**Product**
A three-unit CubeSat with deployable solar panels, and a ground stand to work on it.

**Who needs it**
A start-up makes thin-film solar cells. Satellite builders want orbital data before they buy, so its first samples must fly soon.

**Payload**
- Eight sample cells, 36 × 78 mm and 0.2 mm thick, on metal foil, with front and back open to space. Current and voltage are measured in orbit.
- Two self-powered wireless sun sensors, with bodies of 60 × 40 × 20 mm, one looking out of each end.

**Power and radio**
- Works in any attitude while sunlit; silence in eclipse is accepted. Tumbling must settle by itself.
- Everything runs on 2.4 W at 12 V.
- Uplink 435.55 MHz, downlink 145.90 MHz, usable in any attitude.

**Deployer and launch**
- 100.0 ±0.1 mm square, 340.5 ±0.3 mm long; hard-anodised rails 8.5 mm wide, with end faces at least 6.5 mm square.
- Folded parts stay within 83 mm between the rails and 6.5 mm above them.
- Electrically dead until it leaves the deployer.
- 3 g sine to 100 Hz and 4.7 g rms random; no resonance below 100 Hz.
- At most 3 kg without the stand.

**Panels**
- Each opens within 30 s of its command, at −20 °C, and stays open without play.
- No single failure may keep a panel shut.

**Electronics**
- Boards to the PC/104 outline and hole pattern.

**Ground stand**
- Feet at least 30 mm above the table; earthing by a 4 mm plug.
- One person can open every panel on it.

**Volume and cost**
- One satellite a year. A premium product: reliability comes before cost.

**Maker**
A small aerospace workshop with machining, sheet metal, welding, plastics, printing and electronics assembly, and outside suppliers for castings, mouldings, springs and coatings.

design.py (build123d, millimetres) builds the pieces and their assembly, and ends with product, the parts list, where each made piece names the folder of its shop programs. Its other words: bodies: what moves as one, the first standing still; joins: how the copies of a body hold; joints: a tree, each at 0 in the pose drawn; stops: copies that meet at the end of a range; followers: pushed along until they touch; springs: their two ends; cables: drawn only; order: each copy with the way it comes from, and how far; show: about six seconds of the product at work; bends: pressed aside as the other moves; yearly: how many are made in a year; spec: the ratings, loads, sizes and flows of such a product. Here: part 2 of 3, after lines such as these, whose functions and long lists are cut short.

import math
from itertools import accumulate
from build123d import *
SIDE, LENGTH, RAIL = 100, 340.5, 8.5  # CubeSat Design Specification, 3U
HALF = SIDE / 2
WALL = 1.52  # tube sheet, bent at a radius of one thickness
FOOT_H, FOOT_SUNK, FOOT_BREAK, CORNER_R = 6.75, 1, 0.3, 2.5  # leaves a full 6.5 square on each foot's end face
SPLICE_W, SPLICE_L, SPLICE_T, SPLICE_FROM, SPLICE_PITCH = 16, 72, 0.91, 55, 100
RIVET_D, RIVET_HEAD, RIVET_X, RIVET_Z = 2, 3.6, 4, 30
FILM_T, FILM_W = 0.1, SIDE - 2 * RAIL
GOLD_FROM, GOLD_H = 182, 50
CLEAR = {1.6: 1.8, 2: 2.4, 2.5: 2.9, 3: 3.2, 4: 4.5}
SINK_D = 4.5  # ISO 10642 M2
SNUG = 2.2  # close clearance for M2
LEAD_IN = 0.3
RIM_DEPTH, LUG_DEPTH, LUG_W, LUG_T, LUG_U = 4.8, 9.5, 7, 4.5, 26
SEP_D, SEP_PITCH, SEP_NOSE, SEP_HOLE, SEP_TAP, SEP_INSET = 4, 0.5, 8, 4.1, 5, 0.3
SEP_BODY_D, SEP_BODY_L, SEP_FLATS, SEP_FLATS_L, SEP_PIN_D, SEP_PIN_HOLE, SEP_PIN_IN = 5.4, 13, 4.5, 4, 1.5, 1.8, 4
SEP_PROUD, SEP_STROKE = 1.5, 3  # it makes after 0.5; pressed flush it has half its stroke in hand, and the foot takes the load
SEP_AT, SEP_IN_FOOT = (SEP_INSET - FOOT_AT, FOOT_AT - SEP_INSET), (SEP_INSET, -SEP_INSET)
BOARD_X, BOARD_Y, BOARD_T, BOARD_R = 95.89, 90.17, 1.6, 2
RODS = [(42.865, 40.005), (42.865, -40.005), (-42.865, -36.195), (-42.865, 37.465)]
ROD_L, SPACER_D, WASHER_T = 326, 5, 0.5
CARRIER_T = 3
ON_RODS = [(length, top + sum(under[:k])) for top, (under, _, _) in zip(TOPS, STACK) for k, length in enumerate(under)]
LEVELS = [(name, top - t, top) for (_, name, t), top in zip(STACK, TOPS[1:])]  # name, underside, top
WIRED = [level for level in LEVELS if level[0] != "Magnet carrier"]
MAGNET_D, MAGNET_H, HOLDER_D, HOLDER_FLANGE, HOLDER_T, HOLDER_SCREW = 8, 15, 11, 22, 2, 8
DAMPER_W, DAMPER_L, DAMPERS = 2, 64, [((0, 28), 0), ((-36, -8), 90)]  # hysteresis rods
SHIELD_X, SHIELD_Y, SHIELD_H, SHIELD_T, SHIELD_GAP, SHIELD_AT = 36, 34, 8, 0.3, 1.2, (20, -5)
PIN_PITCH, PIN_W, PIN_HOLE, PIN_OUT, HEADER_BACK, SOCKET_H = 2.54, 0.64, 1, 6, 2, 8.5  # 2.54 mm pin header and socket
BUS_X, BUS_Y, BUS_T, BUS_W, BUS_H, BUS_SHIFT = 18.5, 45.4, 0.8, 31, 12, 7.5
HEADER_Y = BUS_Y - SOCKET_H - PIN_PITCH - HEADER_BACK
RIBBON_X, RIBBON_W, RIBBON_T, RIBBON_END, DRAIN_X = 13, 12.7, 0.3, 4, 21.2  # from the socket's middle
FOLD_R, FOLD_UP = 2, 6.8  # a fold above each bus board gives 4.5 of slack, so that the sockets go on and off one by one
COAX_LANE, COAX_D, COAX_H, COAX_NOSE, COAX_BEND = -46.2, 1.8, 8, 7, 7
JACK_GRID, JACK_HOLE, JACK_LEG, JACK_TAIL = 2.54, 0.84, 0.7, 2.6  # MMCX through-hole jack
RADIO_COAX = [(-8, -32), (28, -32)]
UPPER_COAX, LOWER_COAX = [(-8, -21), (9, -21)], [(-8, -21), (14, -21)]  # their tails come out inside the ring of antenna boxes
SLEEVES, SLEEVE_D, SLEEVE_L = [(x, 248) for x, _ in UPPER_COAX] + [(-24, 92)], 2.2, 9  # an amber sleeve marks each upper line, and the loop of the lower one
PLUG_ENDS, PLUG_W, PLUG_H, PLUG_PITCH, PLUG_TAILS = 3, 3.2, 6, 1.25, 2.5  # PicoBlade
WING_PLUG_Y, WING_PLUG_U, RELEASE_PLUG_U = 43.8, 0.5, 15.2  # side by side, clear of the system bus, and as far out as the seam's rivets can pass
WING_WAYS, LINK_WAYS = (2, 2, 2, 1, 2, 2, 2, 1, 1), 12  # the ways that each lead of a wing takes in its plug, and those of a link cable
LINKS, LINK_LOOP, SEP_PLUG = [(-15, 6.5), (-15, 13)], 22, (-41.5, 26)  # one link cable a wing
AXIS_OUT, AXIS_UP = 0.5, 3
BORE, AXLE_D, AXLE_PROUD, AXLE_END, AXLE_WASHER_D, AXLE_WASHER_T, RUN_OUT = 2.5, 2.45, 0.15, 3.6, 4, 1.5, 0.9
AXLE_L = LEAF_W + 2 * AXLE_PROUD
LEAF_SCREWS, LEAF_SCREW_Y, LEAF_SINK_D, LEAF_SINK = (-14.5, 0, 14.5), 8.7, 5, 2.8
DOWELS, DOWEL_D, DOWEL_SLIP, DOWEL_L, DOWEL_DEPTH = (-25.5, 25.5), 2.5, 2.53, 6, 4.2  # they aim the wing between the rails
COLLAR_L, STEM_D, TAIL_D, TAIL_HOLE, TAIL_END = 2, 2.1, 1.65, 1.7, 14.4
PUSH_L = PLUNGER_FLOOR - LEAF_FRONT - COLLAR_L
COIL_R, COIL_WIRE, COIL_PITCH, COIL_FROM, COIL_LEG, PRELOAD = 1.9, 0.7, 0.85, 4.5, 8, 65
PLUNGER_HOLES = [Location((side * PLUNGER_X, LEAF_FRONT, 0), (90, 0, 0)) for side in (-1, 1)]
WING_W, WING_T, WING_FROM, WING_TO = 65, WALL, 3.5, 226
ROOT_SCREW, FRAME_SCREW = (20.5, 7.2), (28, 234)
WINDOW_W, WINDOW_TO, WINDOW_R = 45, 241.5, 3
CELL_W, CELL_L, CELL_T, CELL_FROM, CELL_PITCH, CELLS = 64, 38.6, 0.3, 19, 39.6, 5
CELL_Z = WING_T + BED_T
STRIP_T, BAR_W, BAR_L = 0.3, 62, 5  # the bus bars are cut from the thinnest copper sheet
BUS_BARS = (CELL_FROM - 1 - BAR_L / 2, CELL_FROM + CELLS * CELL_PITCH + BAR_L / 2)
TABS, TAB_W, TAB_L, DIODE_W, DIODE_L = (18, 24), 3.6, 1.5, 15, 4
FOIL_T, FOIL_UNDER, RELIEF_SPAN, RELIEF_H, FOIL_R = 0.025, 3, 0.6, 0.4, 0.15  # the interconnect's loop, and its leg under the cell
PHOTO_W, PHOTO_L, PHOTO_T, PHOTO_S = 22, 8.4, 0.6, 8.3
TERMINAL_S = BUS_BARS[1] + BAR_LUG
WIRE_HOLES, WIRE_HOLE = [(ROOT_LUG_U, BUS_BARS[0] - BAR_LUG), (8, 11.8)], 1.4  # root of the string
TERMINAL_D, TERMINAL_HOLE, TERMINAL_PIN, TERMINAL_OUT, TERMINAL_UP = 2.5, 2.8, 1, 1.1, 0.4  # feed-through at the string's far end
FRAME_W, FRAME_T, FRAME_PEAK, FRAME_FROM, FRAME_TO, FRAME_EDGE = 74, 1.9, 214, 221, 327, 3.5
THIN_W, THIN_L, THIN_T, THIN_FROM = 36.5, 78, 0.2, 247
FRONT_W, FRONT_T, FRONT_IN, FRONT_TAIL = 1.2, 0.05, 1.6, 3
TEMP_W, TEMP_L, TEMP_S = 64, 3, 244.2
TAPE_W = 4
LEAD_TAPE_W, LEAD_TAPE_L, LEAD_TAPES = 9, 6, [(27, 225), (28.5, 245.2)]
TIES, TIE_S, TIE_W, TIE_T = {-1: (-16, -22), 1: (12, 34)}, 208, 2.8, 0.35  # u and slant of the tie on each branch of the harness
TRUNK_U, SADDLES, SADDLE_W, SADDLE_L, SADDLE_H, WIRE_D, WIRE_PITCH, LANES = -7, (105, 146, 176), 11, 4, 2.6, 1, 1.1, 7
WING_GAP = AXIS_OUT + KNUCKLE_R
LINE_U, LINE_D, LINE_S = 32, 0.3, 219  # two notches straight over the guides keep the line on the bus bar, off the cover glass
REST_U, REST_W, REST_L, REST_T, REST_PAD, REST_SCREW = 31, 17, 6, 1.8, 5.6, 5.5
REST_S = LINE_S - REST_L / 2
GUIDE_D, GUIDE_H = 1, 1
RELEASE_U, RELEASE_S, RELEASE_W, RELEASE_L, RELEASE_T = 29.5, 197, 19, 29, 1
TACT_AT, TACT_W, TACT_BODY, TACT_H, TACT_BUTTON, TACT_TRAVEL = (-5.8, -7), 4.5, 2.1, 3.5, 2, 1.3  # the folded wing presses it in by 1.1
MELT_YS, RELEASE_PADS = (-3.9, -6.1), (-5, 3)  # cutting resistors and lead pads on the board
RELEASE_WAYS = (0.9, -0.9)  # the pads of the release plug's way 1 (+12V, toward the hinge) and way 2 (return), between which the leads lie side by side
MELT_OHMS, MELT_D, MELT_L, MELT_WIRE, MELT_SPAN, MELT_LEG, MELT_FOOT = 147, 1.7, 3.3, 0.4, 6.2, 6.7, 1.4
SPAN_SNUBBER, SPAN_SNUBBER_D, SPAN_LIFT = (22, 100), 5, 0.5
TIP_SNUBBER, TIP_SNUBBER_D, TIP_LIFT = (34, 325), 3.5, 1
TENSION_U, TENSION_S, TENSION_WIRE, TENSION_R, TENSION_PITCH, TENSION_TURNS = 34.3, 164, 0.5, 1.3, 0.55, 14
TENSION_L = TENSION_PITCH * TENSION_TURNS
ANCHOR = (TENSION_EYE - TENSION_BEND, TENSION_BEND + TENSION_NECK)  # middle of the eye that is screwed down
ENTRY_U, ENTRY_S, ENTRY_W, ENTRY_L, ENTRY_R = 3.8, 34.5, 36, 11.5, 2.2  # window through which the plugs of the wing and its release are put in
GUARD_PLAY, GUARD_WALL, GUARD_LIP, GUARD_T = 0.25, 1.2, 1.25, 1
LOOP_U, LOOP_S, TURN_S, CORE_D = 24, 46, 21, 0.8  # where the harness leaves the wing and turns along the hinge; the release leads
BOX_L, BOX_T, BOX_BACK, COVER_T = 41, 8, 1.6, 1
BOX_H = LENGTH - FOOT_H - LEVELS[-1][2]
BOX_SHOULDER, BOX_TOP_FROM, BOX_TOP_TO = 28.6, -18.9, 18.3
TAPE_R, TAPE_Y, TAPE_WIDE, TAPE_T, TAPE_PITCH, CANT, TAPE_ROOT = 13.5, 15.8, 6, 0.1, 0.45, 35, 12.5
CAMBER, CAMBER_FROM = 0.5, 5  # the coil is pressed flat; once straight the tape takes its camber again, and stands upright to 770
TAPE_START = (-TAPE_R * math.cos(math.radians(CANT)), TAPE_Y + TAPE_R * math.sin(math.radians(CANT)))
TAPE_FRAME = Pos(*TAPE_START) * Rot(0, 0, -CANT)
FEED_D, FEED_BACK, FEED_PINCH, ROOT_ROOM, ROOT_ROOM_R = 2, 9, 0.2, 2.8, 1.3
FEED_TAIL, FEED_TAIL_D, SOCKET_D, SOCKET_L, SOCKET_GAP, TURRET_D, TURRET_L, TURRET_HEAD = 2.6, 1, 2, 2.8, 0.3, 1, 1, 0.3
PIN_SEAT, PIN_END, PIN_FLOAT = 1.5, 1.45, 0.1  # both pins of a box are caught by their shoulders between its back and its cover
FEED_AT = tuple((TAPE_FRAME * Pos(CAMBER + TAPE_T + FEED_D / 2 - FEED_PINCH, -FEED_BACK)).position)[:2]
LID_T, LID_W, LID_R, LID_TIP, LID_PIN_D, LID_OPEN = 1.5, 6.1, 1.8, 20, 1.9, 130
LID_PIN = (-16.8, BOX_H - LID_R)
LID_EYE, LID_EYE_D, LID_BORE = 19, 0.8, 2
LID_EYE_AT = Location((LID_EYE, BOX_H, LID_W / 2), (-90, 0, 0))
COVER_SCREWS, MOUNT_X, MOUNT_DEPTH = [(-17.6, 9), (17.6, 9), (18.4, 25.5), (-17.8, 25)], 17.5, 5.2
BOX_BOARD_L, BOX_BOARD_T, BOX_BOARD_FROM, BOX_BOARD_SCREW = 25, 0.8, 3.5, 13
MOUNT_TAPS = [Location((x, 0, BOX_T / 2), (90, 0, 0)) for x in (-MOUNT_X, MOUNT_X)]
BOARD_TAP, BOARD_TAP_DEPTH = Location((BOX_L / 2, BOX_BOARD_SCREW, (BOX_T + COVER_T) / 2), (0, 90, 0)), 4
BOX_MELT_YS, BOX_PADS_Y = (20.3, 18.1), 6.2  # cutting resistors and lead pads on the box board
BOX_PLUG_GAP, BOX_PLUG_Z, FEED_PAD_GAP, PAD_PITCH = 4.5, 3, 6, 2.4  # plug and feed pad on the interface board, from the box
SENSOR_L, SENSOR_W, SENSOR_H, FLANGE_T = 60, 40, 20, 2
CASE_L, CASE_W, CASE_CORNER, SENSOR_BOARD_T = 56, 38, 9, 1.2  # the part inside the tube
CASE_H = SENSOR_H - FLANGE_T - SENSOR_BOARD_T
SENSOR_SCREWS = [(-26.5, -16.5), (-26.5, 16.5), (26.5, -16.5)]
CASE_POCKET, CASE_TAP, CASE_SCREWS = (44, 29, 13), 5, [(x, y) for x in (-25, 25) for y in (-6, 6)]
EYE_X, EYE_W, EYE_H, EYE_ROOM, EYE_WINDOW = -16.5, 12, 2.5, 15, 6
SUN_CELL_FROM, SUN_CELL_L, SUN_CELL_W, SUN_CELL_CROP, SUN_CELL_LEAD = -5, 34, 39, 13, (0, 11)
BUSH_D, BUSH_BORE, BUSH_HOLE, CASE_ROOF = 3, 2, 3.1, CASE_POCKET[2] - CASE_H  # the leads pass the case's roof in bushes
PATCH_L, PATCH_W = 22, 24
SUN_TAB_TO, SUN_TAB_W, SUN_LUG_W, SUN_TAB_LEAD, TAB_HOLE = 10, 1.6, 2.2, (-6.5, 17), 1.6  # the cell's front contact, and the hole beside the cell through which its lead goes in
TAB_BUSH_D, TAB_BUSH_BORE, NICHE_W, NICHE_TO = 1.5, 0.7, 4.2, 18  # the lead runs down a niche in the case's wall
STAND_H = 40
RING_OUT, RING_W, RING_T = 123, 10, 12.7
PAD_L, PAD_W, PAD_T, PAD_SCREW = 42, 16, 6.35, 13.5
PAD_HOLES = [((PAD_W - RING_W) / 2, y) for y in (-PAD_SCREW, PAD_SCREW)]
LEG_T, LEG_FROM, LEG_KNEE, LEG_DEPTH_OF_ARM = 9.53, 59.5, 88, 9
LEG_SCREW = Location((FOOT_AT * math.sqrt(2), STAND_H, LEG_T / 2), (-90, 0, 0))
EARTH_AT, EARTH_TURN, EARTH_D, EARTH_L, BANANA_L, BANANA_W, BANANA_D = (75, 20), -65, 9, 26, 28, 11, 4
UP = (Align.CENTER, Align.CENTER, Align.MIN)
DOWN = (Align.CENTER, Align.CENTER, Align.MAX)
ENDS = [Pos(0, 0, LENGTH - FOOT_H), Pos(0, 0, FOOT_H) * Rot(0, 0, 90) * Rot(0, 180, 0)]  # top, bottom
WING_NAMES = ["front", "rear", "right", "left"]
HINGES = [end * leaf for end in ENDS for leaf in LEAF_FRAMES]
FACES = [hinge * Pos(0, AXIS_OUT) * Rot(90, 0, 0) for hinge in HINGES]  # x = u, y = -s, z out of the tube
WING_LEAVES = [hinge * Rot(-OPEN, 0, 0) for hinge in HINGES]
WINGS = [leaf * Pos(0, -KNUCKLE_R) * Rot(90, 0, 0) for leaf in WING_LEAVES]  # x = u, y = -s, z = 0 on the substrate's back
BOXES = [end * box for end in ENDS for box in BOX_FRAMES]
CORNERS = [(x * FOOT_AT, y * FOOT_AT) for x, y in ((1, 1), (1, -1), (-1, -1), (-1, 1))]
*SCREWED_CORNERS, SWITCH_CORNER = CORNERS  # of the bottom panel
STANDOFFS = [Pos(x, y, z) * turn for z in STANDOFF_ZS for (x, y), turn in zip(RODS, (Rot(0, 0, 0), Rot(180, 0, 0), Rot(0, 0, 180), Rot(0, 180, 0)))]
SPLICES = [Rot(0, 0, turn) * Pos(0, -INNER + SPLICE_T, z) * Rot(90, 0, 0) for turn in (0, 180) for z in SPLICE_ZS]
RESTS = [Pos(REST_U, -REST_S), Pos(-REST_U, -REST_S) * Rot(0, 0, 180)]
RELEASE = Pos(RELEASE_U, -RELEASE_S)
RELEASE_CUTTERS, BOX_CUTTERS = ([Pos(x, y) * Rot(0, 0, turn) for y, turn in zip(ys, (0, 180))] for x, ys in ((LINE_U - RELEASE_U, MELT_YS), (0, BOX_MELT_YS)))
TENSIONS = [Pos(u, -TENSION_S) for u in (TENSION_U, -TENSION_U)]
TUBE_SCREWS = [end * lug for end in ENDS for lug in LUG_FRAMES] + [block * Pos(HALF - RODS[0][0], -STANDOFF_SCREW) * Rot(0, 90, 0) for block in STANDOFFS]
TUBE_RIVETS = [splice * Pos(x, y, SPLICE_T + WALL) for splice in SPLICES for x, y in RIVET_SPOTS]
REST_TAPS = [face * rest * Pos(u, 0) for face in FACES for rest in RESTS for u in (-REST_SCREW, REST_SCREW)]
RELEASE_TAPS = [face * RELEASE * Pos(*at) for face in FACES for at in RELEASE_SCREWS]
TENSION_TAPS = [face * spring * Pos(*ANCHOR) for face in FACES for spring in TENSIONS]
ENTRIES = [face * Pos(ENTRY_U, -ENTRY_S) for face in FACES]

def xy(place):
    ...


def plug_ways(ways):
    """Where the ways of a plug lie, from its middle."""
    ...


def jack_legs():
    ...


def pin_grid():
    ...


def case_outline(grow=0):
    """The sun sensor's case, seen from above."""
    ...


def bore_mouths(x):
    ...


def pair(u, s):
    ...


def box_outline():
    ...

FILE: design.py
def box_room():
    """The round room of the coil, the way by which it swings out, the room of the lid, and the slot of the tape's root."""
    swing, ledge = 2 * TAPE_R + 0.5, BOX_H - LID_T
    wall, sill = TAPE_START[0] + swing, LID_PIN[1] - LID_R - 0.3
    with BuildSketch() as sketch:
        with Locations((0, TAPE_Y)):
            Circle(TAPE_R + 0.5)
        with BuildLine():
            start = Vector(TAPE_START) + Vector(swing, 0).rotate(Axis.Z, -CANT + 5)
            RadiusArc(start, (wall, TAPE_START[1]), -swing)
            Polyline((wall, TAPE_START[1]), (wall, ledge), (BOX_L, ledge), (BOX_L, BOX_H + 5), (-BOX_L, BOX_H + 5), (-BOX_L, sill), (-15, sill), (-13.8, TAPE_Y), start)
        make_face()
        with Locations(TAPE_FRAME):
            RectangleRounded(ROOT_ROOM, TAPE_ROOT + ROOT_ROOM_R, ROOT_ROOM_R, align=(Align.MIN, Align.MAX))
    return sketch.sketch


def make_antenna_box():
    with BuildPart() as part:
        extrude(box_outline(), amount=BOX_T, dir=(0, 0, 1))
        with BuildSketch(Plane.XY.offset(BOX_BACK)):
            add(box_room())
        extrude(amount=BOX_T, dir=(0, 0, 1), mode=Mode.SUBTRACT)
        for spots, d in ((COVER_SCREWS, 1.6), ([LID_PIN, FEED_AT], PIN_SEAT)):
            with Locations(*spots):
                Hole(d / 2)
        with Locations(*MOUNT_TAPS):
            Hole(1, MOUNT_DEPTH)  # M2
        with Locations(BOARD_TAP):
            Hole(0.8, BOARD_TAP_DEPTH)  # M1.6
    return part.part


def make_box_cover():
    with BuildPart() as part:
        with BuildSketch():
            add(box_outline())
            with Locations(*COVER_SCREWS):
                Circle(CLEAR[1.6] / 2, mode=Mode.SUBTRACT)
            with Locations(LID_PIN, FEED_AT):
                Circle(PIN_SEAT / 2, mode=Mode.SUBTRACT)
        extrude(amount=COVER_T, dir=(0, 0, 1))
    return part.part


def make_box_lid():
    """The coil presses on the boss under it; the line is tied through the eye at its tip."""
    under, boss = BOX_H - LID_T, TAPE_Y + TAPE_R
    with BuildPart() as part:
        with BuildSketch() as outline:
            Polygon((LID_PIN[0], BOX_H), (LID_PIN[0], under), (-6, under), (-2, boss), (2, boss), (6, under), (LID_TIP, under), (LID_TIP, BOX_H), align=None)
            with Locations(LID_PIN):
                Circle(LID_R)
                Circle(LID_BORE / 2, mode=Mode.SUBTRACT)
        extrude(amount=LID_W, dir=(0, 0, 1))
        with Locations(LID_EYE_AT):
            Hole(LID_EYE_D / 2, LID_T)
    return part.part


def box_pin(d, tail=0):
    """z as in the box: thin where it sits in the back and the cover, and d across between them; a tail stands out of the back."""
    with BuildPart() as part:
        with Locations((0, 0, PIN_FLOAT)):
            Cylinder(PIN_END / 2, BOX_T + COVER_T - 2 * PIN_FLOAT, align=UP)
            if tail:
                Cylinder(FEED_TAIL_D / 2, tail + PIN_FLOAT, align=DOWN)
        chamfer(part.edges().sort_by(Axis.Z)[0], 0.15)
        with Locations((0, 0, BOX_BACK + PIN_FLOAT)):
            Cylinder(d / 2, BOX_T - BOX_BACK - 2 * PIN_FLOAT, align=UP)
    return part.part


def make_lid_pin():
    return box_pin(LID_PIN_D)


def make_feed_pin():
    return box_pin(FEED_D, FEED_TAIL)


def make_box_board():
    """Lies across the box's end; y is the height over the interface board."""
    with BuildPart() as part:
        with BuildSketch():
            with Locations((0, BOX_BOARD_FROM + BOX_BOARD_L / 2)):
                RectangleRounded(BOX_T + COVER_T, BOX_BOARD_L, 0.5)
            with Locations((0, BOX_BOARD_SCREW)):
                Circle(CLEAR[1.6] / 2, mode=Mode.SUBTRACT)
        extrude(amount=BOX_BOARD_T)
    return part.part


# ================================================================ Sun sensor
def make_sensor_housing():
    with BuildPart() as part:
        with BuildSketch():
            RectangleRounded(SENSOR_L, SENSOR_W, 1)
        extrude(amount=FLANGE_T)
        extrude(case_outline(), amount=-CASE_H)
        with BuildSketch(Plane.XY.offset(-CASE_H)):
            RectangleRounded(*CASE_POCKET[:2], 5)
            SlotCenterPoint((SUN_TAB_LEAD[0], 0), (SUN_TAB_LEAD[0], NICHE_TO - NICHE_W / 2), NICHE_W)
        extrude(amount=CASE_POCKET[2], mode=Mode.SUBTRACT)
        with BuildSketch(Plane.XY.offset(FLANGE_T)):
            with Locations((EYE_X, 0)):
                RectangleRounded(EYE_ROOM, EYE_ROOM, 3.3)
        extrude(amount=-EYE_H, mode=Mode.SUBTRACT)
        with Locations((EYE_X, 0), SUN_CELL_LEAD):
            Hole(BUSH_HOLE / 2)
        with Locations(SUN_TAB_LEAD):
            Hole(TAB_HOLE / 2)
        with Locations(*[(x, y, FLANGE_T) for x, y in SENSOR_SCREWS]):
            CounterSinkHole(CLEAR[2] / 2, SINK_D / 2, FLANGE_T, 90)
        with Locations(*[Location((x, y, -CASE_H), (180, 0, 0)) for x, y in CASE_SCREWS]):
            Hole(1, CASE_TAP)  # M2
    return part.part


def make_sensor_board():
    """Closes the case, with its parts inside and its aerial outside."""
    with BuildPart() as part:
        with BuildSketch():
            add(case_outline())
            with Locations(*CASE_SCREWS):
                Circle(SNUG / 2, mode=Mode.SUBTRACT)
        extrude(amount=SENSOR_BOARD_T)
    return part.part


def make_aperture_film():
    with BuildPart() as part:
        with BuildSketch():
            Rectangle(PATCH_L, PATCH_W)
            RectangleRounded(EYE_W + 1, EYE_W + 1, 4, mode=Mode.SUBTRACT)
        extrude(amount=FILM_T)
    return part.part


# ================================================================ Ground stand
def ring_taps():
    return [xy(Rot(0, 0, 45 + 90 * k) * Pos(RING_OUT - RING_W / 2, y)) for k in range(4) for y in (-PAD_SCREW, PAD_SCREW)]


def make_stand_ring():
    with BuildPart() as part:
        with BuildSketch() as outline:
            RegularPolygon(RING_OUT, 8, major_radius=False, rotation=22.5)
            RegularPolygon(RING_OUT - RING_W, 8, major_radius=False, rotation=22.5, mode=Mode.SUBTRACT)
            fillet(outline.vertices(), 4)
            with Locations(*ring_taps()):
                Circle(2, mode=Mode.SUBTRACT)  # M4
        extrude(amount=RING_T)
    return part.part


def make_stand_pad():
    with BuildPart() as part:
        with BuildSketch():
            SlotOverall(PAD_L, PAD_W, rotation=90)
            with Locations(*PAD_HOLES):
                Circle(CLEAR[4] / 2, mode=Mode.SUBTRACT)
        extrude(amount=PAD_T)
    return part.part


def make_stand_leg():
    """x is the distance from the satellite's axis, y the height over the table."""
    toe, under = RING_OUT - PAD_W, STAND_H - LEG_DEPTH_OF_ARM
    with BuildPart() as part:
        with BuildSketch() as outline:
            Polygon((LEG_FROM, STAND_H), (LEG_FROM, under), (LEG_KNEE - 4, under), (toe - 7, RING_T), (toe, RING_T), (toe, RING_T + PAD_T), (LEG_KNEE, STAND_H), align=None)
            fillet(outline.vertices().filter_by_position(Axis.X, LEG_KNEE - 5, LEG_KNEE + 1), 6)
        extrude(amount=LEG_T, dir=(0, 0, 1))
        with Locations(LEG_SCREW):
            Hole(CLEAR[2.5] / 2, LEG_DEPTH_OF_ARM)
    return part.part


# ================================================================ Bought parts
def make_cap_screw(d, length):
    head, key = {1.6: (3, 1.5), 2.5: (4.5, 2)}[d]
    with BuildPart() as part:
        Cylinder(head / 2, d, align=UP)
        chamfer(part.edges().sort_by(Axis.Z)[-1], 0.08 * d)
        Cylinder(d / 2, length, align=DOWN)
        with BuildSketch(Plane.XY.offset(d)):
            RegularPolygon(key / 2, 6, major_radius=False)
        extrude(amount=-0.55 * d, mode=Mode.SUBTRACT)
    return part.part


def make_pan_screw(d, length):
    with BuildPart() as part:
        Cylinder(d, 0.8 * d, align=UP)
        fillet(part.edges().sort_by(Axis.Z)[-1], 0.42 * d)
        Cylinder(d / 2, length, align=DOWN)
        with Locations((0, 0, 0.8 * d)):
            for size in ((d, 0.22 * d), (0.22 * d, d)):
                Box(*size, 0.45 * d, align=DOWN, mode=Mode.SUBTRACT)
    return part.part


def make_sunk_screw(length):
    with BuildPart() as part:
        Cone(1, 2.24, 1.24, align=DOWN)
        Cylinder(1, length, align=DOWN)
        with BuildSketch():
            RegularPolygon(0.65, 6, major_radius=False)
        extrude(amount=-0.8, mode=Mode.SUBTRACT)
    return part.part


def make_button_screw(length):
    with BuildPart() as part:
        with BuildSketch(Plane.XZ):
            with BuildLine():
                Polyline((1.6, 2.2), (0, 2.2), (0, -length), (2, -length), (2, 0), (3.8, 0), (3.8, 0.35))
                RadiusArc((3.8, 0.35), (1.6, 2.2), -4.4)
            make_face()
        revolve(axis=Axis.Z)
        with BuildSketch(Plane.XY.offset(2.2)):
            RegularPolygon(1.25, 6, major_radius=False)
        extrude(amount=-1.4, mode=Mode.SUBTRACT)
    return part.part


def make_nut(d, flats):
    with BuildPart() as part:
        with BuildSketch():
            RegularPolygon(flats / 2, 6, major_radius=False)
            Circle(d / 2, mode=Mode.SUBTRACT)
        extrude(amount=0.8 * d)
    return part.part


def make_pin(d, length, align=UP):
    with BuildPart() as part:
        Cylinder(d / 2, length, align=align)
        chamfer(part.edges().filter_by(GeomType.CIRCLE), 0.1 * d)
    return part.part


def make_plate(width, length, thick):
    with BuildPart() as part:
        Box(width, length, thick, align=UP)
    return part.part


def make_rivet():
    with BuildPart() as part:
        Cone(RIVET_D / 2, RIVET_HEAD / 2, (RIVET_HEAD - RIVET_D) / 2, align=DOWN)
        Cylinder(RIVET_D / 2, WALL + SPLICE_T, align=DOWN)
        with Locations((0, 0, -WALL - SPLICE_T)):
            Cylinder(0.75 * RIVET_D, 0.3 * RIVET_D, align=DOWN)
    return part.part


def make_ring(outer, bore, length):
    with BuildPart() as part:
        Cylinder(outer / 2, length, align=UP)
        Hole(bore / 2)
    return part.part


def make_terminal():
    """z as on the wing: its bush lies in the tip frame and the substrate and carries the bus bar's lug, through which its pin stands."""
    top = CELL_Z + STRIP_T + TERMINAL_UP
    with BuildPart() as part:
        with Locations((0, 0, top)):
            Cylinder(TERMINAL_PIN / 2, top + FRAME_T + TERMINAL_OUT, align=DOWN)
        with Locations((0, 0, -FRAME_T)):
            Cylinder(TERMINAL_D / 2, FRAME_T + CELL_Z, align=UP)
            Cylinder(TERMINAL_D / 2 + 0.75, 0.2, align=DOWN)
    return part.part


def make_front_tab():
    """Lies along the outer edge of a thin-film cell's face; its tail turns round the frame's rail, whose edge is x = 0, onto the tape on its back."""
    over, under, side = THIN_T + FRONT_T / 2, -FRAME_T - FILM_T - FRONT_T / 2, FILM_T + FRONT_T / 2
    with BuildPart() as part:
        with BuildSketch(Plane.XZ):
            with BuildLine() as path:
                FilletPolyline((-FRONT_IN, over), (side, over), (side, under), (-FRONT_IN, under), radius=FOIL_R)
                offset(path.wire(), FRONT_T / 2)
            make_face()
        extrude(amount=FRONT_TAIL / 2, both=True)
        with Locations((-FRONT_IN, 0, THIN_T)):
            Box(FRONT_W, THIN_L - 4, FRONT_T, align=UP)
    return part.part


def make_cutting_resistor():
    """Its body lies on the board along x, across the line; both leads slope down to their lands at +y, and touch nothing on the way."""
    high, low = MELT_D / 2, MELT_WIRE / 2
    leg = [(MELT_SPAN / 2, MELT_LEG + MELT_FOOT / 2, low), (MELT_SPAN / 2, MELT_LEG - MELT_FOOT / 2, low), (MELT_SPAN / 2, 0, high)]
    with BuildPart() as part:
        with Locations((0, 0, high)):
            Cylinder(MELT_D / 2, MELT_L, rotation=(0, 90, 0))
        fillet(part.edges().filter_by(GeomType.CIRCLE), 0.4)
        with BuildLine() as path:
            FilletPolyline(*leg, *[(-x, y, z) for x, y, z in leg[::-1]], radius=0.6)
        with BuildSketch(Plane(leg[0], z_dir=(0, 1, 0))) as wire:
            Circle(MELT_WIRE / 2)
        sweep(wire.sketch, path.line)
    return part.part


def make_feed_socket():
    """z as in the box: a sprung sleeve on the feed pin's tail, with a turret for the lead at its shut end."""
    with BuildPart() as part:
        with Locations((0, 0, -SOCKET_GAP - SOCKET_L - TURRET_L)):
            Cylinder(TURRET_D / 2, TURRET_L, align=UP)
            Cylinder(SOCKET_D / 2, TURRET_HEAD, align=DOWN)
        with Locations((0, 0, -SOCKET_GAP)):
            Cylinder(SOCKET_D / 2, SOCKET_L, align=DOWN)
            CounterSinkHole((FEED_TAIL_D - 0.01) / 2, FEED_TAIL_D / 2 + 0.2, SOCKET_L - TURRET_HEAD, 90)
    return part.part


def make_sensor_tab():
    """x and y as on the housing: it lies on the edge of the cell's face, and its lug stands over the hole of the front lead."""
    x, y = SUN_TAB_LEAD
    with BuildPart() as part:
        with BuildSketch():
            with Locations((SUN_TAB_TO, SUN_CELL_W / 2)):
                Rectangle(SUN_TAB_TO - x, SUN_TAB_W, align=Align.MAX)
            SlotCenterPoint((x, (y + SUN_CELL_W / 2 - SUN_LUG_W / 2) / 2), (x, y), SUN_LUG_W)
            with Locations(SUN_TAB_LEAD):
                Circle(TAB_BUSH_BORE / 2, mode=Mode.SUBTRACT)
        extrude(amount=FILM_T)
    return part.part


def make_interconnect():
    """Leads from the back of one cell (+y, z = 0) up through the gap and over a relief loop to the face of the next: four tabs, and a lobe on its bypass diode."""
    under, over, crown, half = -FOIL_T / 2, CELL_T + FOIL_T / 2, CELL_T + RELIEF_H, RELIEF_SPAN / 2
    with BuildPart() as part:
        with BuildSketch(Plane.YZ):
            with BuildLine() as path:
                FilletPolyline((FOIL_UNDER, under), (half, under), (half, crown), (-half, crown), (-half, over), (-DIODE_L - 1, over), radius=FOIL_R)
                offset(path.wire(), FOIL_T / 2)
            make_face()
        extrude(amount=CELL_W / 2, both=True)
        with BuildSketch():
            with BuildLine():
                ThreePointArc((-DIODE_W / 2, -1), (0, -DIODE_L), (DIODE_W / 2, -1))
                Polyline((DIODE_W / 2, -1), (DIODE_W / 2, 1), (-DIODE_W / 2, 1), (-DIODE_W / 2, -1))
            make_face()
            with Locations((0, FOIL_UNDER / 2)):
                Rectangle(2 * TABS[-1] + TAB_W, FOIL_UNDER - 2)
            with Locations(*[(side * u, 0) for u in TABS for side in (-1, 1)]):
                Rectangle(TAB_W, 2 * TAB_L)
        extrude(amount=1, both=True, mode=Mode.INTERSECT)
    return part.part


def tape_crossings(turns):
    """Where the outer face of the coiled tape crosses the x axis, half turn by half turn."""
    return [TAPE_R * 2 * (k % 2) + (-1) ** k * (k // 2) * TAPE_PITCH for k in range(round(2 * turns) + 1)]


def antenna(turns):
    """A length of measuring tape as it lies coiled in its box; its root runs along -y and keeps its camber."""
    with BuildPart() as part:
        for back, camber in ((0, 0), (CAMBER_FROM, CAMBER)):
            with BuildSketch(Plane.XZ.offset(back)):
                with BuildLine():
                    for face in (0, TAPE_T):
                        edges = (face + camber, 0), (face + camber, TAPE_WIDE)
                        ThreePointArc(edges[0], (face, TAPE_WIDE / 2), edges[1]) if camber else Line(*edges)
                    for z in (0, TAPE_WIDE):
                        Line((camber, z), (camber + TAPE_T, z))
                make_face()
        loft(ruled=True)
        extrude(part.faces().sort_by(Axis.Y)[0], amount=TAPE_ROOT - CAMBER_FROM)
        with BuildSketch():
            with BuildLine():
                faces = [[x + (-1) ** k * face for k, x in enumerate(tape_crossings(turns))] for face in (0, TAPE_T)]
                for xs in faces:
                    for a, b in zip(xs, xs[1:]):
                        ThreePointArc((a, 0), ((a + b) / 2, (b - a) / 2), (b, 0))
                for end in (0, -1):
                    Line(*[(xs[end], 0) for xs in faces])
            make_face()
        extrude(amount=TAPE_WIDE, dir=(0, 0, 1))
    return part.part


def bus_strip(inner, thick):
    """A layer of the system bus, from its face at y = inner outward; it folds inward above each bus board but the top one."""
    heights = [top + PIN_PITCH for _, _, top in WIRED]
    with BuildPart() as part:
        with BuildSketch(Plane.YZ):
            with BuildLine():
                for y in (inner, inner + thick):
                    at = (y, heights[0] - RIBBON_END)
                    for z in heights[:-1]:
                        at = Line(at, (y, z + FOLD_UP)) @ 1
                        for heading, radius, turn in (((0, 1), FOLD_R + y, 90), ((-1, 0), FOLD_R - y, -180), ((1, 0), FOLD_R + y, 90)):
                            at = JernArc(at, heading, radius, turn) @ 1
                    Line(at, (y, heights[-1] + RIBBON_END))
                for z in (heights[0] - RIBBON_END, heights[-1] + RIBBON_END):
                    Line((inner, z), (inner + thick, z))
            make_face()
        extrude(amount=RIBBON_W / 2, both=True)
    return part.part


def make_harness_tie():
    """A loop round two leads that run along y."""
    with BuildPart() as part:
        with BuildSketch(Plane.XZ):
            RectangleRounded(WIRE_PITCH + WIRE_D + 0.4 + 2 * TIE_T, WIRE_D + 0.3 + 2 * TIE_T, 2 * TIE_T)
            SlotCenterToCenter(WIRE_PITCH + 0.1, WIRE_D + 0.3, mode=Mode.SUBTRACT)
        extrude(amount=TIE_W / 2, both=True)
    return part.part


def make_tact_body():
    with BuildPart() as part:
        Box(TACT_W, TACT_W, TACT_BODY, align=UP)
        with Locations((0, 0, 0.3)):
            Cylinder(TACT_BUTTON / 2 + 0.05, TACT_H, align=UP, mode=Mode.SUBTRACT)
    return part.part


def make_tact_button():
    with BuildPart() as part:
        with Locations((0, 0, TACT_H)):
            Cylinder(TACT_BUTTON / 2, TACT_H - 0.3 - TACT_TRAVEL, align=DOWN)
        chamfer(part.edges().sort_by(Axis.Z)[-1], 0.15)
    return part.part


def make_separation_body():
    """z = 0 is its shoulder, and the threaded nose points to +z."""
    with BuildPart() as part:
        Cylinder(SEP_D / 2, SEP_NOSE, align=UP)
        chamfer(part.edges().sort_by(Axis.Z)[-1], LEAD_IN)
        Cylinder(SEP_BODY_D / 2, SEP_BODY_L, align=DOWN)
        with Locations(*[(side * (SEP_FLATS + 1) / 2, 0, -SEP_BODY_L) for side in (-1, 1)]):
            Box(1, SEP_BODY_D, SEP_FLATS_L, align=UP, mode=Mode.SUBTRACT)
        with Locations((0, 0, SEP_NOSE)):
            Hole(SEP_PIN_D / 2 + 0.05, SEP_PIN_IN + SEP_STROKE)
    return part.part


def make_separation_plunger():
    """Stands out of its foot, so that the deployer's pusher plate holds it in; on the stand it hangs free in the hole of a leg."""
    start = SEP_NOSE - SEP_PIN_IN
    with BuildPart() as part:
        with Locations((0, 0, start)):
            Cylinder(SEP_PIN_D / 2, RIM_DEPTH + FOOT_H + SEP_PROUD - start, align=UP)
        fillet(part.edges().sort_by(Axis.Z)[-1], 0.6)
    return part.part


def make_bus_header():
    """Angled; the origin is the middle of the front row of tails, and the pins point to +y."""
    with BuildPart() as part:
        with Locations((0, HEADER_BACK + PIN_PITCH / 2, 0)):
            Box(5 * PIN_PITCH, PIN_PITCH, 2 * PIN_PITCH, align=UP)
        for row in (0, 1):
            back, high = -row * PIN_PITCH, (row + 0.5) * PIN_PITCH
            with GridLocations(PIN_PITCH, 0, 5, 1):
                with Locations((0, back, high + PIN_W / 2)):
                    Box(PIN_W, PIN_W, high + 3, align=DOWN)
                with Locations((0, back, high)):
                    Box(PIN_W, HEADER_BACK + PIN_PITCH + PIN_OUT - back, PIN_W, align=(Align.CENTER, Align.MIN, Align.CENTER))
    return part.part


def make_bus_socket():
    with BuildPart() as part:
        Box(5 * PIN_PITCH, 5, SOCKET_H, align=UP)
        with Locations(*pin_grid()):
            Box(0.25, 0.6, BUS_T + 0.8, align=DOWN)
            with Locations((0, 0, SOCKET_H)):
                Box(PIN_W - 0.04, PIN_W + 0.1, PIN_OUT + 0.5, align=DOWN, mode=Mode.SUBTRACT)  # the contact grips two sides
    return part.part


def make_upright_plug(ways):
    """A keyed socket with its plug in it."""
    length = (ways - 1) * PLUG_PITCH + PLUG_ENDS
    with BuildPart() as part:
        Box(length, PLUG_W, PLUG_H - 1.3, align=UP)
        Box(length - 1.2, PLUG_W - 0.6, PLUG_H, align=UP)
        with Locations((0, PLUG_W / 2, 1.5)):
            Box(length - PLUG_ENDS, 0.6, 2, align=UP, mode=Mode.SUBTRACT)
    return part.part

def make_angled_plug(ways):
    """The same, lying on the board; it opens toward -y."""
    length = (ways - 1) * PLUG_PITCH + PLUG_ENDS
    with BuildPart() as part:
        with Locations((0, 0.65, 0)):
            Box(length, PLUG_H - 1.3, PLUG_W, align=UP)
        with Locations((0, 0, PLUG_W / 2)):
            Box(length - 1.2, PLUG_H, PLUG_W - 0.6)
        with Locations((0, 0.5, PLUG_W)):
            Box(length - PLUG_ENDS, 2, 0.6, mode=Mode.SUBTRACT)
    return part.part


def make_coax_plug():
    """A board jack with its angled plug on it; the cable leaves toward -y."""
    with BuildPart() as part:
        Box(6, 6, 1.5, align=UP)
        with Locations(*jack_legs()):
            Cylinder(JACK_LEG / 2, JACK_TAIL, align=DOWN)
        Cylinder(2.4, COAX_H, align=UP)
        with Locations((0, 0, COAX_H)):
            Box(5.5, 5.5, 5)
            Cylinder(1.6, COAX_NOSE, rotation=(90, 0, 0), align=UP)
    return part.part


def make_sun_cell():
    with BuildPart() as part:
        with BuildSketch() as outline:
            Rectangle(SUN_CELL_L, SUN_CELL_W, align=(Align.MIN, Align.CENTER))
            chamfer(outline.vertices().group_by(Axis.X)[-1].sort_by(Axis.Y)[0], SUN_CELL_CROP)
        extrude(amount=CELL_T)
    return part.part


def make_detector_mount():
    with BuildPart() as part:
        with BuildSketch() as outline:
            Rectangle(EYE_W, EYE_W)
            chamfer(outline.vertices(), 2.5)
        extrude(amount=EYE_H)
        with Locations((0, 0, EYE_H)):
            Box(EYE_WINDOW, EYE_WINDOW, 1, align=DOWN, mode=Mode.SUBTRACT)
    return part.part


def make_earth_tag():
    with BuildPart() as part:
        with BuildSketch():
            Circle(2.75)
            Rectangle(10, 3, align=(Align.MIN, Align.CENTER))
            Circle(1.35, mode=Mode.SUBTRACT)
        extrude(amount=0.4)
    return part.part


def make_earth_socket():
    with BuildPart() as part:
        with BuildSketch(Plane.XZ):
            Polygon((0, 0), (2.2, 0), (EARTH_D / 2, 7), (EARTH_D / 2, EARTH_L), (0, EARTH_L), align=None)
        revolve(axis=Axis.Z)
        with Locations((0, 0, EARTH_L)):
            Hole(BANANA_D / 2 - 0.02, 17)
    return part.part


def make_earth_plug():
    with BuildPart() as part:
        Box(BANANA_W, EARTH_D, BANANA_L, align=UP)
        fillet(part.edges().filter_by(Axis.Z), 2.5)
        chamfer(part.faces().sort_by(Axis.Z)[0].edges(), 1)
        Cylinder(BANANA_D / 2, 16, align=DOWN)
    return part.part


# ================================================================ Where each copy stands
SAT = Pos(0, 0, STAND_H)
FLIP = Rot(180, 0, 0)
ALONG_X = Rot(0, 90, 0)
SCREWED_FEET = [end * Pos(*at) for end, corners in zip(ENDS, (CORNERS, SCREWED_CORNERS)) for at in corners]
SEPARATION = ENDS[1] * Pos(*SEP_AT, -RIM_DEPTH)
BUS_FRAMES = [Pos(BUS_X, BUS_Y + BUS_T, top + PIN_PITCH) * Rot(90, 0, 0) for _, _, top in WIRED]
RIBBON = Pos(BUS_X + RIBBON_X, BUS_Y + BUS_T)
RADIO_TOPS = [top for name, _, top in LEVELS if name == "Radio board"]
CARRIER_TOP = Pos(0, 0, LEVELS[4][2])
WING_PLUGS, RELEASE_PLUGS = ([end * Rot(0, 0, turn) * Pos(u, -WING_PLUG_Y, -BOX_H) for end in ENDS for turn in (0, 180)] for u in (WING_PLUG_U, RELEASE_PLUG_U))
BOX_PLUGS = [box * Pos(BOX_L / 2 + BOX_PLUG_GAP, 0, BOX_PLUG_Z) * Rot(-90, 0, 90) for box in BOXES]
SWITCH_PLUG = Pos(*SEP_PLUG, LEVELS[0][1]) * FLIP
LINK_PLUGS = [Pos(*at, z) * turn for low, high in (LEVELS[:2], LEVELS[-2:]) for at in LINKS for z, turn in ((low[2], Rot()), (high[1], FLIP))]
COAX_PLUGS = ([Pos(*at, top) for top in RADIO_TOPS for at in RADIO_COAX] + [Pos(*at, LEVELS[0][2]) for at in LOWER_COAX]
              + [Pos(*at, LEVELS[-1][1]) * Rot(0, 180, 0) for at in UPPER_COAX])
PLUNGERS = [hinge * hole for hinge in HINGES for hole in PLUNGER_HOLES]
SPRING_TURN = Location(Plane((0, 0, 0), x_dir=(0, 0, 1), z_dir=(1, 0, 0)))
TACTS = [face * RELEASE * Pos(*TACT_AT, RELEASE_T) for face in FACES]
BOX_BOARD = Pos(BOX_L / 2, 0, (BOX_T + COVER_T) / 2) * ALONG_X
TAPES = [box * Pos(0, 0, (BOX_BACK + BOX_T - TAPE_WIDE) / 2) * TAPE_FRAME for box in BOXES]
TIE_FRAMES = {side: Pos(u, -TIE_S, -WIRE_D / 2 - 0.15 - TIE_T) * Rot(0, 0, slant) for side, (u, slant) in TIES.items()}
FACE_FILMS = [f"{name.capitalize()} film" for name in WING_NAMES]
LEGS = [Rot(0, 0, turn) for turn in (45, -45, -135, 135)]
EARTH_TAG = SAT * Pos(*CORNERS[0], -LEG_DEPTH_OF_ARM) * FLIP * Rot(0, 0, 45)
EARTH = Pos(*EARTH_AT, EARTH_D / 2) * Rot(0, 0, EARTH_TURN) * ALONG_X * Rot(0, 0, 90)


def each(frames, *spots):
    return [frame * spot for frame in frames for spot in spots]


def on_wings(spots, z=CELL_Z):
    return each(WINGS, *[Pos(u, -s, z) for u, s in spots])


ON_SATELLITE = {
    "Right shell": [Pos()], "Left shell": [Pos()], "Splice plate": SPLICES, "Rivet": TUBE_RIVETS, "Tube screw": TUBE_SCREWS, "Lead guard": ENTRIES,
    "Top panel": ENDS[:1], "Bottom panel": ENDS[1:],
    "Rail foot": each(SCREWED_FEET, Pos(0, 0, -FOOT_SUNK)), "Foot screw": each(SCREWED_FEET, Pos(0, 0, -RIM_DEPTH) * FLIP),
    "Switch foot": [ENDS[1] * Pos(*SWITCH_CORNER, -FOOT_SUNK)], "Separation switch": [SEPARATION], "Separation plunger": [SEPARATION],
    **{film: [face] for film, face in zip(FACE_FILMS, FACES)}, "End film": ENDS,
    "Gold film": [Pos(0, -HALF - FILM_T, GOLD_FROM + GOLD_H / 2) * Rot(90, 0, 0)],
    "Stack rod": [Pos(x, y, (LENGTH + ROD_L) / 2) for x, y in RODS], "Standoff": STANDOFFS,
    "Stack washer": [Pos(x, y, LEVELS[-1][2]) for x, y in RODS], "Stack nut": [Pos(x, y, LEVELS[-1][2] + WASHER_T) for x, y in RODS],
    **{f"Spacer {size}": [Pos(x, y, z) for length, z in ON_RODS if length == size for x, y in RODS] for size in (5, 14, 23, 29, 33)},
    **{kind: [Pos(0, 0, z) for name, z, _ in LEVELS if name == kind] for kind, _, _ in LEVELS},
    "Radio shield": [Pos(*SHIELD_AT, top) for top in RADIO_TOPS], "Coax plug": COAX_PLUGS, "Harness plug": LINK_PLUGS,
    "Coax sleeve": [Pos(x, COAX_LANE, z - SLEEVE_L / 2) for x, z in SLEEVES],
    "Wing plug": WING_PLUGS, "Release plug": RELEASE_PLUGS, "Lead plug": BOX_PLUGS + [SWITCH_PLUG],
    "Magnet": [CARRIER_TOP], "Magnet holder": [CARRIER_TOP],
    "Holder screw": [CARRIER_TOP * Pos(x, 0, HOLDER_T) for x in (-HOLDER_SCREW, HOLDER_SCREW)],
    "Holder nut": [CARRIER_TOP * Pos(x, 0, -CARRIER_T) * FLIP for x in (-HOLDER_SCREW, HOLDER_SCREW)],
    "Hysteresis rod": [CARRIER_TOP * Pos(*at, -CARRIER_T / 2) * Rot(0, 0, turn) for at, turn in DAMPERS],
    "Bus header": [Pos(BUS_X, HEADER_Y, top) for _, _, top in WIRED], "Bus board": BUS_FRAMES, "Bus socket": each(BUS_FRAMES, Pos(0, 0, BUS_T)),
    "Bus cable": [RIBBON], "Copper tape": [RIBBON],
    "Body leaf": HINGES, "Wing leaf": WING_LEAVES, "Axle": each(HINGES, ALONG_X), "Plunger pin": PLUNGERS,
    "Plunger spring": each(PLUNGERS, Pos(0, 0, -COLLAR_L - PUSH_L)), "Dowel": each(HINGES, *[Pos(x, LEAF_SCREW_Y, -AXIS_UP - DOWEL_L / 2) for x in DOWELS]),
    "Axle washer": each(HINGES, *bore_mouths(AXLE_L / 2)), "Axle nut": each(HINGES, *bore_mouths(AXLE_L / 2 + AXLE_WASHER_T)),
    "Leaf screw": each(HINGES, *[Pos(x, LEAF_SCREW_Y, AXIS_UP - LEAF_SINK) for x in LEAF_SCREWS]),
    "Right spring": each(HINGES, Pos(COIL_FROM, 0) * SPRING_TURN), "Left spring": each(HINGES, Pos(-COIL_FROM, 0) * SPRING_TURN),
    "Substrate": WINGS, "Cell film": each(WINGS, Pos(0, 0, WING_T)), "Tip frame": each(WINGS, Pos(0, 0, -FRAME_T)),
    "Wing screw": on_wings([(side * u, s) for u, s in (ROOT_SCREW, FRAME_SCREW) for side in (-1, 1)], WING_T),
    "Solar cell": on_wings([(0, CELL_FROM + CELL_L / 2 + k * CELL_PITCH) for k in range(CELLS)]),
    "Interconnect": on_wings([(0, CELL_FROM - 0.5 + k * CELL_PITCH) for k in range(CELLS + 1)]),
    "Root bar": on_wings([(0, BUS_BARS[0])]), "Bus bar": on_wings([(0, BUS_BARS[1])]), "Terminal": on_wings([(0, TERMINAL_S)], 0), "Photocell": on_wings([(0, PHOTO_S)]),
    "Thin-film cell": on_wings([(side * THIN_W / 2, THIN_FROM + THIN_L / 2) for side in (-1, 1)], 0),
    "Temperature strip": on_wings([(0, TEMP_S)], 0), "Contact tape": on_wings([(THIN_W - TAPE_W / 2, THIN_FROM + THIN_L / 2)], THIN_T + FRONT_T),
    "Front tab": each(WINGS, *[Pos(side * FRAME_W / 2, -THIN_FROM - THIN_L / 2) * Rot(0, 0, turn) for side, turn in ((-1, 180), (1, 0))]),
    "Span snubber": each(WINGS, *[Pos(*at) * FLIP for at in pair(*SPAN_SNUBBER)]), "Tip snubber": each(WINGS, *[Pos(*at, -FRAME_T) * FLIP for at in pair(*TIP_SNUBBER)]),
    "Rail tape": on_wings([(side * (FRAME_W - FRAME_EDGE) / 2, THIN_FROM + THIN_L / 2) for side in (-1, 1)], -FRAME_T - FILM_T),
    "Lead tape": on_wings([(side * u, s) for u, s in LEAD_TAPES for side in (-1, 1)], -FRAME_T - FILM_T),
    "Saddle": each(WINGS, *[Pos(TRUNK_U, -s) * FLIP for s in SADDLES]), "Harness tie": each(WINGS, *TIE_FRAMES.values()),
    "Wing rest": each(FACES, *RESTS), "Rest screw": each(REST_TAPS, Pos(0, 0, REST_T)),
    "Release board": each(FACES, RELEASE), "Release screw": each(RELEASE_TAPS, Pos(0, 0, RELEASE_T)), "Wing switch": TACTS, "Switch button": TACTS,
    "Cutting resistor": each(each(FACES, RELEASE * Pos(0, 0, RELEASE_T)), *RELEASE_CUTTERS) + each(each(BOXES, BOX_BOARD * Pos(0, 0, BOX_BOARD_T)), *BOX_CUTTERS),
    "Line spring": each(FACES, *TENSIONS), "Anchor screw": each(TENSION_TAPS, Pos(0, 0, TENSION_WIRE)),
    "Antenna box": BOXES, "Box cover": each(BOXES, Pos(0, 0, BOX_T)), "Box lid": each(BOXES, Pos(0, 0, (BOX_BACK + BOX_T - LID_W) / 2)),
    "Lid pin": each(BOXES, Pos(*LID_PIN)), "Feed pin": each(BOXES, Pos(*FEED_AT)), "Feed socket": each(BOXES, Pos(*FEED_AT)),
    "VHF antenna": TAPES[:4], "UHF antenna": TAPES[4:], "Box board": each(BOXES, BOX_BOARD),
    "Cover screw": each(BOXES, *[Pos(x, y, BOX_T + COVER_T) for x, y in COVER_SCREWS]), "Board screw": each(BOXES, BOX_BOARD * Pos(0, BOX_BOARD_SCREW, BOX_BOARD_T)),
    "Mount screw": each(BOXES, *[Pos(x, -BOARD_T, BOX_T / 2) * Rot(90, 0, 0) for x in (-MOUNT_X, MOUNT_X)]),
    "Sensor housing": ENDS, "Sensor board": each(ENDS, Pos(0, 0, -CASE_H - SENSOR_BOARD_T)),
    "Case screw": each(ENDS, *[Pos(x, y, -CASE_H - SENSOR_BOARD_T) * FLIP for x, y in CASE_SCREWS]),
    "Sensor screw": each(ENDS, *[Pos(x, y, FLANGE_T) for x, y in SENSOR_SCREWS]), "Sensor cell": each(ENDS, Pos(SUN_CELL_FROM, 0, FLANGE_T)),
    "Sensor tab": each(ENDS, Pos(0, 0, FLANGE_T + CELL_T)), "Tab bush": each(ENDS, Pos(*SUN_TAB_LEAD, CASE_ROOF)),
    "Sun detector": each(ENDS, Pos(EYE_X, 0, FLANGE_T - EYE_H)), "Detector window": each(ENDS, Pos(EYE_X, 0, FLANGE_T - 1)),
    "Aperture film": each(ENDS, Pos(EYE_X, 0, FLANGE_T)), "Cell bush": each(ENDS, Pos(*SUN_CELL_LEAD, CASE_ROOF)), "Detector bush": each(ENDS, Pos(EYE_X, 0, CASE_ROOF)),
}
AT = {
    **{name: each([SAT], *places) for name, places in ON_SATELLITE.items()},
    "Stand ring": [Pos()], "Stand pad": each(LEGS, Pos(RING_OUT - PAD_W / 2, 0, RING_T)), "Stand leg": each(LEGS, Pos(0, LEG_T / 2) * Rot(90, 0, 0)),
    "Pad screw": [Pos(x, y, RING_T + PAD_T) for x, y in ring_taps()],
    "Leg screw": [EARTH_TAG * Pos(0, 0, 0.4)] + [SAT * Pos(x, y, -LEG_DEPTH_OF_ARM) * FLIP for x, y in SCREWED_CORNERS[1:]],
    "Earth tag": [EARTH_TAG], "Earth socket": [EARTH], "Earth plug": [EARTH * Pos(0, 0, EARTH_L)],
}


def put(name, piece):
    return [place * piece for place in AT[name]]


# ================================================================ Copies, cables and steps of assembly
def copies(*names):
    return [f"{name}-{n + 1}" for name in names for n in range(len(AT[name]))]


def share(k, of, *names):
    """The copies that belong to the k-th of so many like units."""
    return [copy for name in names for copy in copies(name)[k * len(AT[name]) // of:(k + 1) * len(AT[name]) // of]]


def place_of(copy):
    name, number = copy.rsplit("-", 1)
    return AT[name][int(number) - 1]


def point(frame, *at):
    return [round(value, 3) for value in (frame * Pos(*at)).position]


def way(frame, *toward):
    return [round(value, 4) for value in ((frame * Pos(*toward)).position - frame.position).normalized()]


def near(name, z, reach=3):
    """The copies of that piece at that height in the stack."""
    return [copy for copy in copies(name) if abs(place_of(copy).position.Z - STAND_H - z) < reach]


def made(material, finish, *names, **more):
    return {name: {"folder": name.lower().replace(" ", "_"), "material": material, "finish": finish, **more} for name in names}


def bought(name, material, finish, grams, **more):
    return {"bought": name, "material": material, "finish": finish, "grams": grams, **more}


def via(frame, *spots, body="frame"):
    """Points of a cable in that frame: (x, y, z), followed by its direction there unless the neighbours give it."""
    return [(body, point(SAT * frame, *spot[:3]), way(frame, *spot[3:]) if spot[3:] else None) for spot in spots]


def cable(d, finish, *runs):
    spots = [spot for run in runs for spot in run]
    heading = [toward or way(Pos(), *(Vector(spots[min(k + 1, len(spots) - 1)][1]) - Vector(spots[max(k - 1, 0)][1]))) for k, (_, _, toward) in enumerate(spots)]
    return {"d": d, "finish": finish, "through": [[body, at, toward] for (body, at, _), toward in zip(spots, heading)]}


def wing_cables(k):
    """Nine leads from the wing and two from its release board, each set with its own plug. Both poles of each thin-film cell and both ends of the temperature strip have
    a twisted pair of AWG 32, drawn as one lead: one core carries the current and the other senses."""
    body, low = f"{WING_NAMES[k]} wing", -WIRE_D / 2 - 0.1
    high, ways = low - FRAME_T, plug_ways(sum(WING_WAYS))
    mouths = [sum(ways[first:first + count]) / count for first, count in zip(accumulate(WING_WAYS, initial=0), WING_WAYS)]

    def back(*spots):
        return via(WINGS[k], *[(spot[0], -spot[1], *spot[2:]) for spot in spots], body=body)

    def trunk(lane):
        u = (lane - (LANES - 1) / 2) * WIRE_PITCH
        return back(*[(TRUNK_U + u, s, low, 0, 1, 0) for s in SADDLES[::-1]], (LOOP_U + u, LOOP_S, low, 0.1, 1, 0),
                    (LOOP_U / 2 + 2, TURN_S - u, -WING_GAP / 2, -1, 0, -0.2))

    def entry(plug, middle, u, side):
        """Over the guard's lip and into the plug, from the hinge's side (1) or the tip's (-1)."""
        return via(FACES[k], (middle + u, -ENTRY_S + side * (ENTRY_L / 2 + 0.5), GUARD_T + 1.3, 0, -side, 0)) + via(plug, (u, -PLUG_H / 2, PLUG_W / 2, 0, 1, 0))

    def branch(side, gap):
        """Along a rail of the tip frame: the outer lead from the tail of the cell's front tab, the inner one from the back of its foil."""
        u, s = side * (FRAME_W / 2 - FRAME_EDGE / 2) + gap, THIN_FROM + THIN_L - 5
        start = ([(u, THIN_FROM + THIN_L / 2, high, 0, 1, 0)] if side * gap > 0 else
                 [(u - side * 9, s, -WIRE_D / 2, side, 0.4, 0), (u - side * 2.5, s - 5, high, side, 1.5, 0), (u, s - 14, high, 0, 1, 0)])
        return back(*start, (u, THIN_FROM - 4, high, 0, 1, 0), (side * 24 + gap, FRAME_FROM + 1, high, -side * 0.6, 1, 0)) + via(WINGS[k] * TIE_FRAMES[side], (gap, 0, 0, 0, 1, 0), body=body)

    def strip_end(side):
        """From one end of the temperature strip, through the window and over the frame's back."""
        ear, over = side * (WINDOW_W / 2 - WINDOW_R), FILM_T + WIRE_D / 2 + 0.05
        return back((side * (TEMP_W / 2 - 1), TEMP_S, over, -side, 0, 0), (ear + side * 4, TEMP_S, over, -side, 0, 0), (ear, WINDOW_TO - 2, over, 0, 1, -0.1), (ear - side, WING_TO + 2, high, -side * 0.3, 1, 0),
                    (side * 14, FRAME_FROM - 2, high, -side * 0.6, 1, 0), (TRUNK_U + side * 4 + 3, 201, low - 0.4))

    red, pale = "#d86068 plastic", "#e8dcc8 plastic"
    string = back((0, TERMINAL_S - TERMINAL_PIN / 2, high - 0.1, 0, 1, 0), (-0.5, FRAME_PEAK - 2, high, -0.1, 1, 0), (-4.5, 198, low - 0.2))
    starts = [(red, branch(-1, -0.6)), (red, branch(-1, 0.6)), (pale, strip_end(-1)), (pale, string), (pale, strip_end(1)), (red, branch(1, -0.6)), (red, branch(1, 0.6))]
    runs = [(finish, start + trunk(lane)) for lane, (finish, start) in enumerate(starts)]
    runs += [(red, back((u, s, z, 0, 0, -1), (u, s, 0.8, 0, 0, -1), (u - 3.3, s + 1, -2.7, -1, -0.3, 0))) for (u, s), z in zip(WIRE_HOLES, (CELL_Z + STRIP_T, CELL_Z))]
    leads = [cable(WIRE_D, finish, run, entry(WING_PLUGS[k], WING_PLUG_U, mouth, 1)) for (finish, run), mouth in zip(runs, mouths)]
    u, s, over = RELEASE_U + RELEASE_PADS[0], RELEASE_S - RELEASE_PADS[1], FILM_T + CORE_D / 2 + 0.1
    for gap, pad in zip(plug_ways(2), RELEASE_WAYS):  # release board
        run = via(FACES[k], (u, -s + pad, RELEASE_T, -1, 0, 0.5), (u - 5.5, -s + 1 + gap, over + 1.1, -1, 0.4, -0.1),
                  *[(RELEASE_PLUG_U + gap, y, over, 0, 1, 0) for y in (14 - s, -ENTRY_S - 20)])
        leads.append(cable(CORE_D, "#303034 plastic", run, entry(RELEASE_PLUGS[k], RELEASE_PLUG_U, gap, -1)))
    return leads


def hold_down_line(k):
    eye, over = TENSION_S + TENSION_L + ANCHOR[1], RELEASE_T + MELT_D + LINE_D / 2
    guide = [(REST_S - REST_L / 2, GUIDE_H), (REST_S + REST_L / 2, GUIDE_H)]
    melt = [(RELEASE_S - y, over) for y in MELT_YS]
    return cable(LINE_D, "white cord", via(FACES[k], (TENSION_U, -eye, TENSION_WIRE + LINE_D / 2), *[(LINE_U, -s, z, 0, -1, 0) for s, z in melt + guide],
                                              *[(u, -LINE_S - 2, 0.5, -1, 0, 0) for u in (LINE_U - 4, 4 - LINE_U)],
                                              *[(-LINE_U, -s, z, 0, 1, 0) for s, z in guide[::-1]], (-TENSION_U, -eye, TENSION_WIRE + LINE_D / 2)))


def box_cables(k):
    face, middle = BOX_L / 2 + BOX_BOARD_T, (BOX_T + COVER_T) / 2
    line = via(BOXES[k], (LID_EYE, BOX_H - LID_T, middle, 0.6, -1, 0), (face + 0.9, BOX_SHOULDER, middle), *[(face + MELT_D + LINE_D / 2, y, middle, 0, -1, 0) for y in BOX_MELT_YS],
               (face + 0.4, BOX_BOARD_SCREW + 1.8, middle, -0.5, -1, 0))
    release = [via(BOXES[k], (face, BOX_PADS_Y, middle + side * PAD_PITCH / 2, 0.4, 1, 0), (face + 1.7, PLUG_H + 4.5, middle + side * PLUG_PITCH * 0.75, 1, 0, 0),
                   (BOX_L / 2 + BOX_PLUG_GAP, PLUG_H, BOX_PLUG_Z + side * PLUG_PITCH / 2, 0, -1, 0)) for side in (-1, 1)]
    feed = via(BOXES[k], (FEED_AT[0], FEED_AT[1] - TURRET_D / 2, -SOCKET_GAP - SOCKET_L - TURRET_L / 2, 0, -1, 0), (FEED_AT[0], 0, -FEED_PAD_GAP, 0, -1, 0))
    return [cable(LINE_D, "white cord", line), *[cable(CORE_D, "#d8b828 plastic", run) for run in (*release, feed)]]


def coax(start, end, *lane):
    """From one angled plug to another, up or down the gap between the boards and the front face; lane: x and z, and the way across where it isn't upright."""
    first, last = (point(COAX_PLUGS[n], 0, -COAX_NOSE, COAX_H) for n in (start, end))
    rise = math.copysign(1, last[2] - first[2])
    spots = [(first[0], first[2] + rise * COAX_BEND), *lane, (last[0], last[2] - rise * COAX_BEND)]
    inward = [(last[0], COAX_LANE + COAX_BEND, last[2], 0, 1, 0), (*last, 0, 1, 0)]
    return cable(COAX_D, "#b08858 plastic", via(Pos(), (*first, 0, -1, 0), *[(x, COAX_LANE, z, sum(across), 0, rise) for x, z, *across in spots], *inward))


def link(low, high, side):
    """Between two boards, with a loop to that side in y that lets it be plugged before the upper one comes down."""
    gap = high.position.Z - low.position.Z
    return cable(2.4, "#e8dcc8 plastic", via(low, (0, 0, PLUG_H, 0, 0, 1), (0, side * 8, gap / 2 - 1.5, 0, side, 0), (-8, side * LINK_LOOP, gap / 2 - 1.5, -1, 0, 0), (-16, side * 8, gap / 2, 0, -side, 0),
                                             (-8, 0, gap / 2 + 1.5, 1, 0, 0), (0, 0, gap - PLUG_H, 0, 0, 1)))
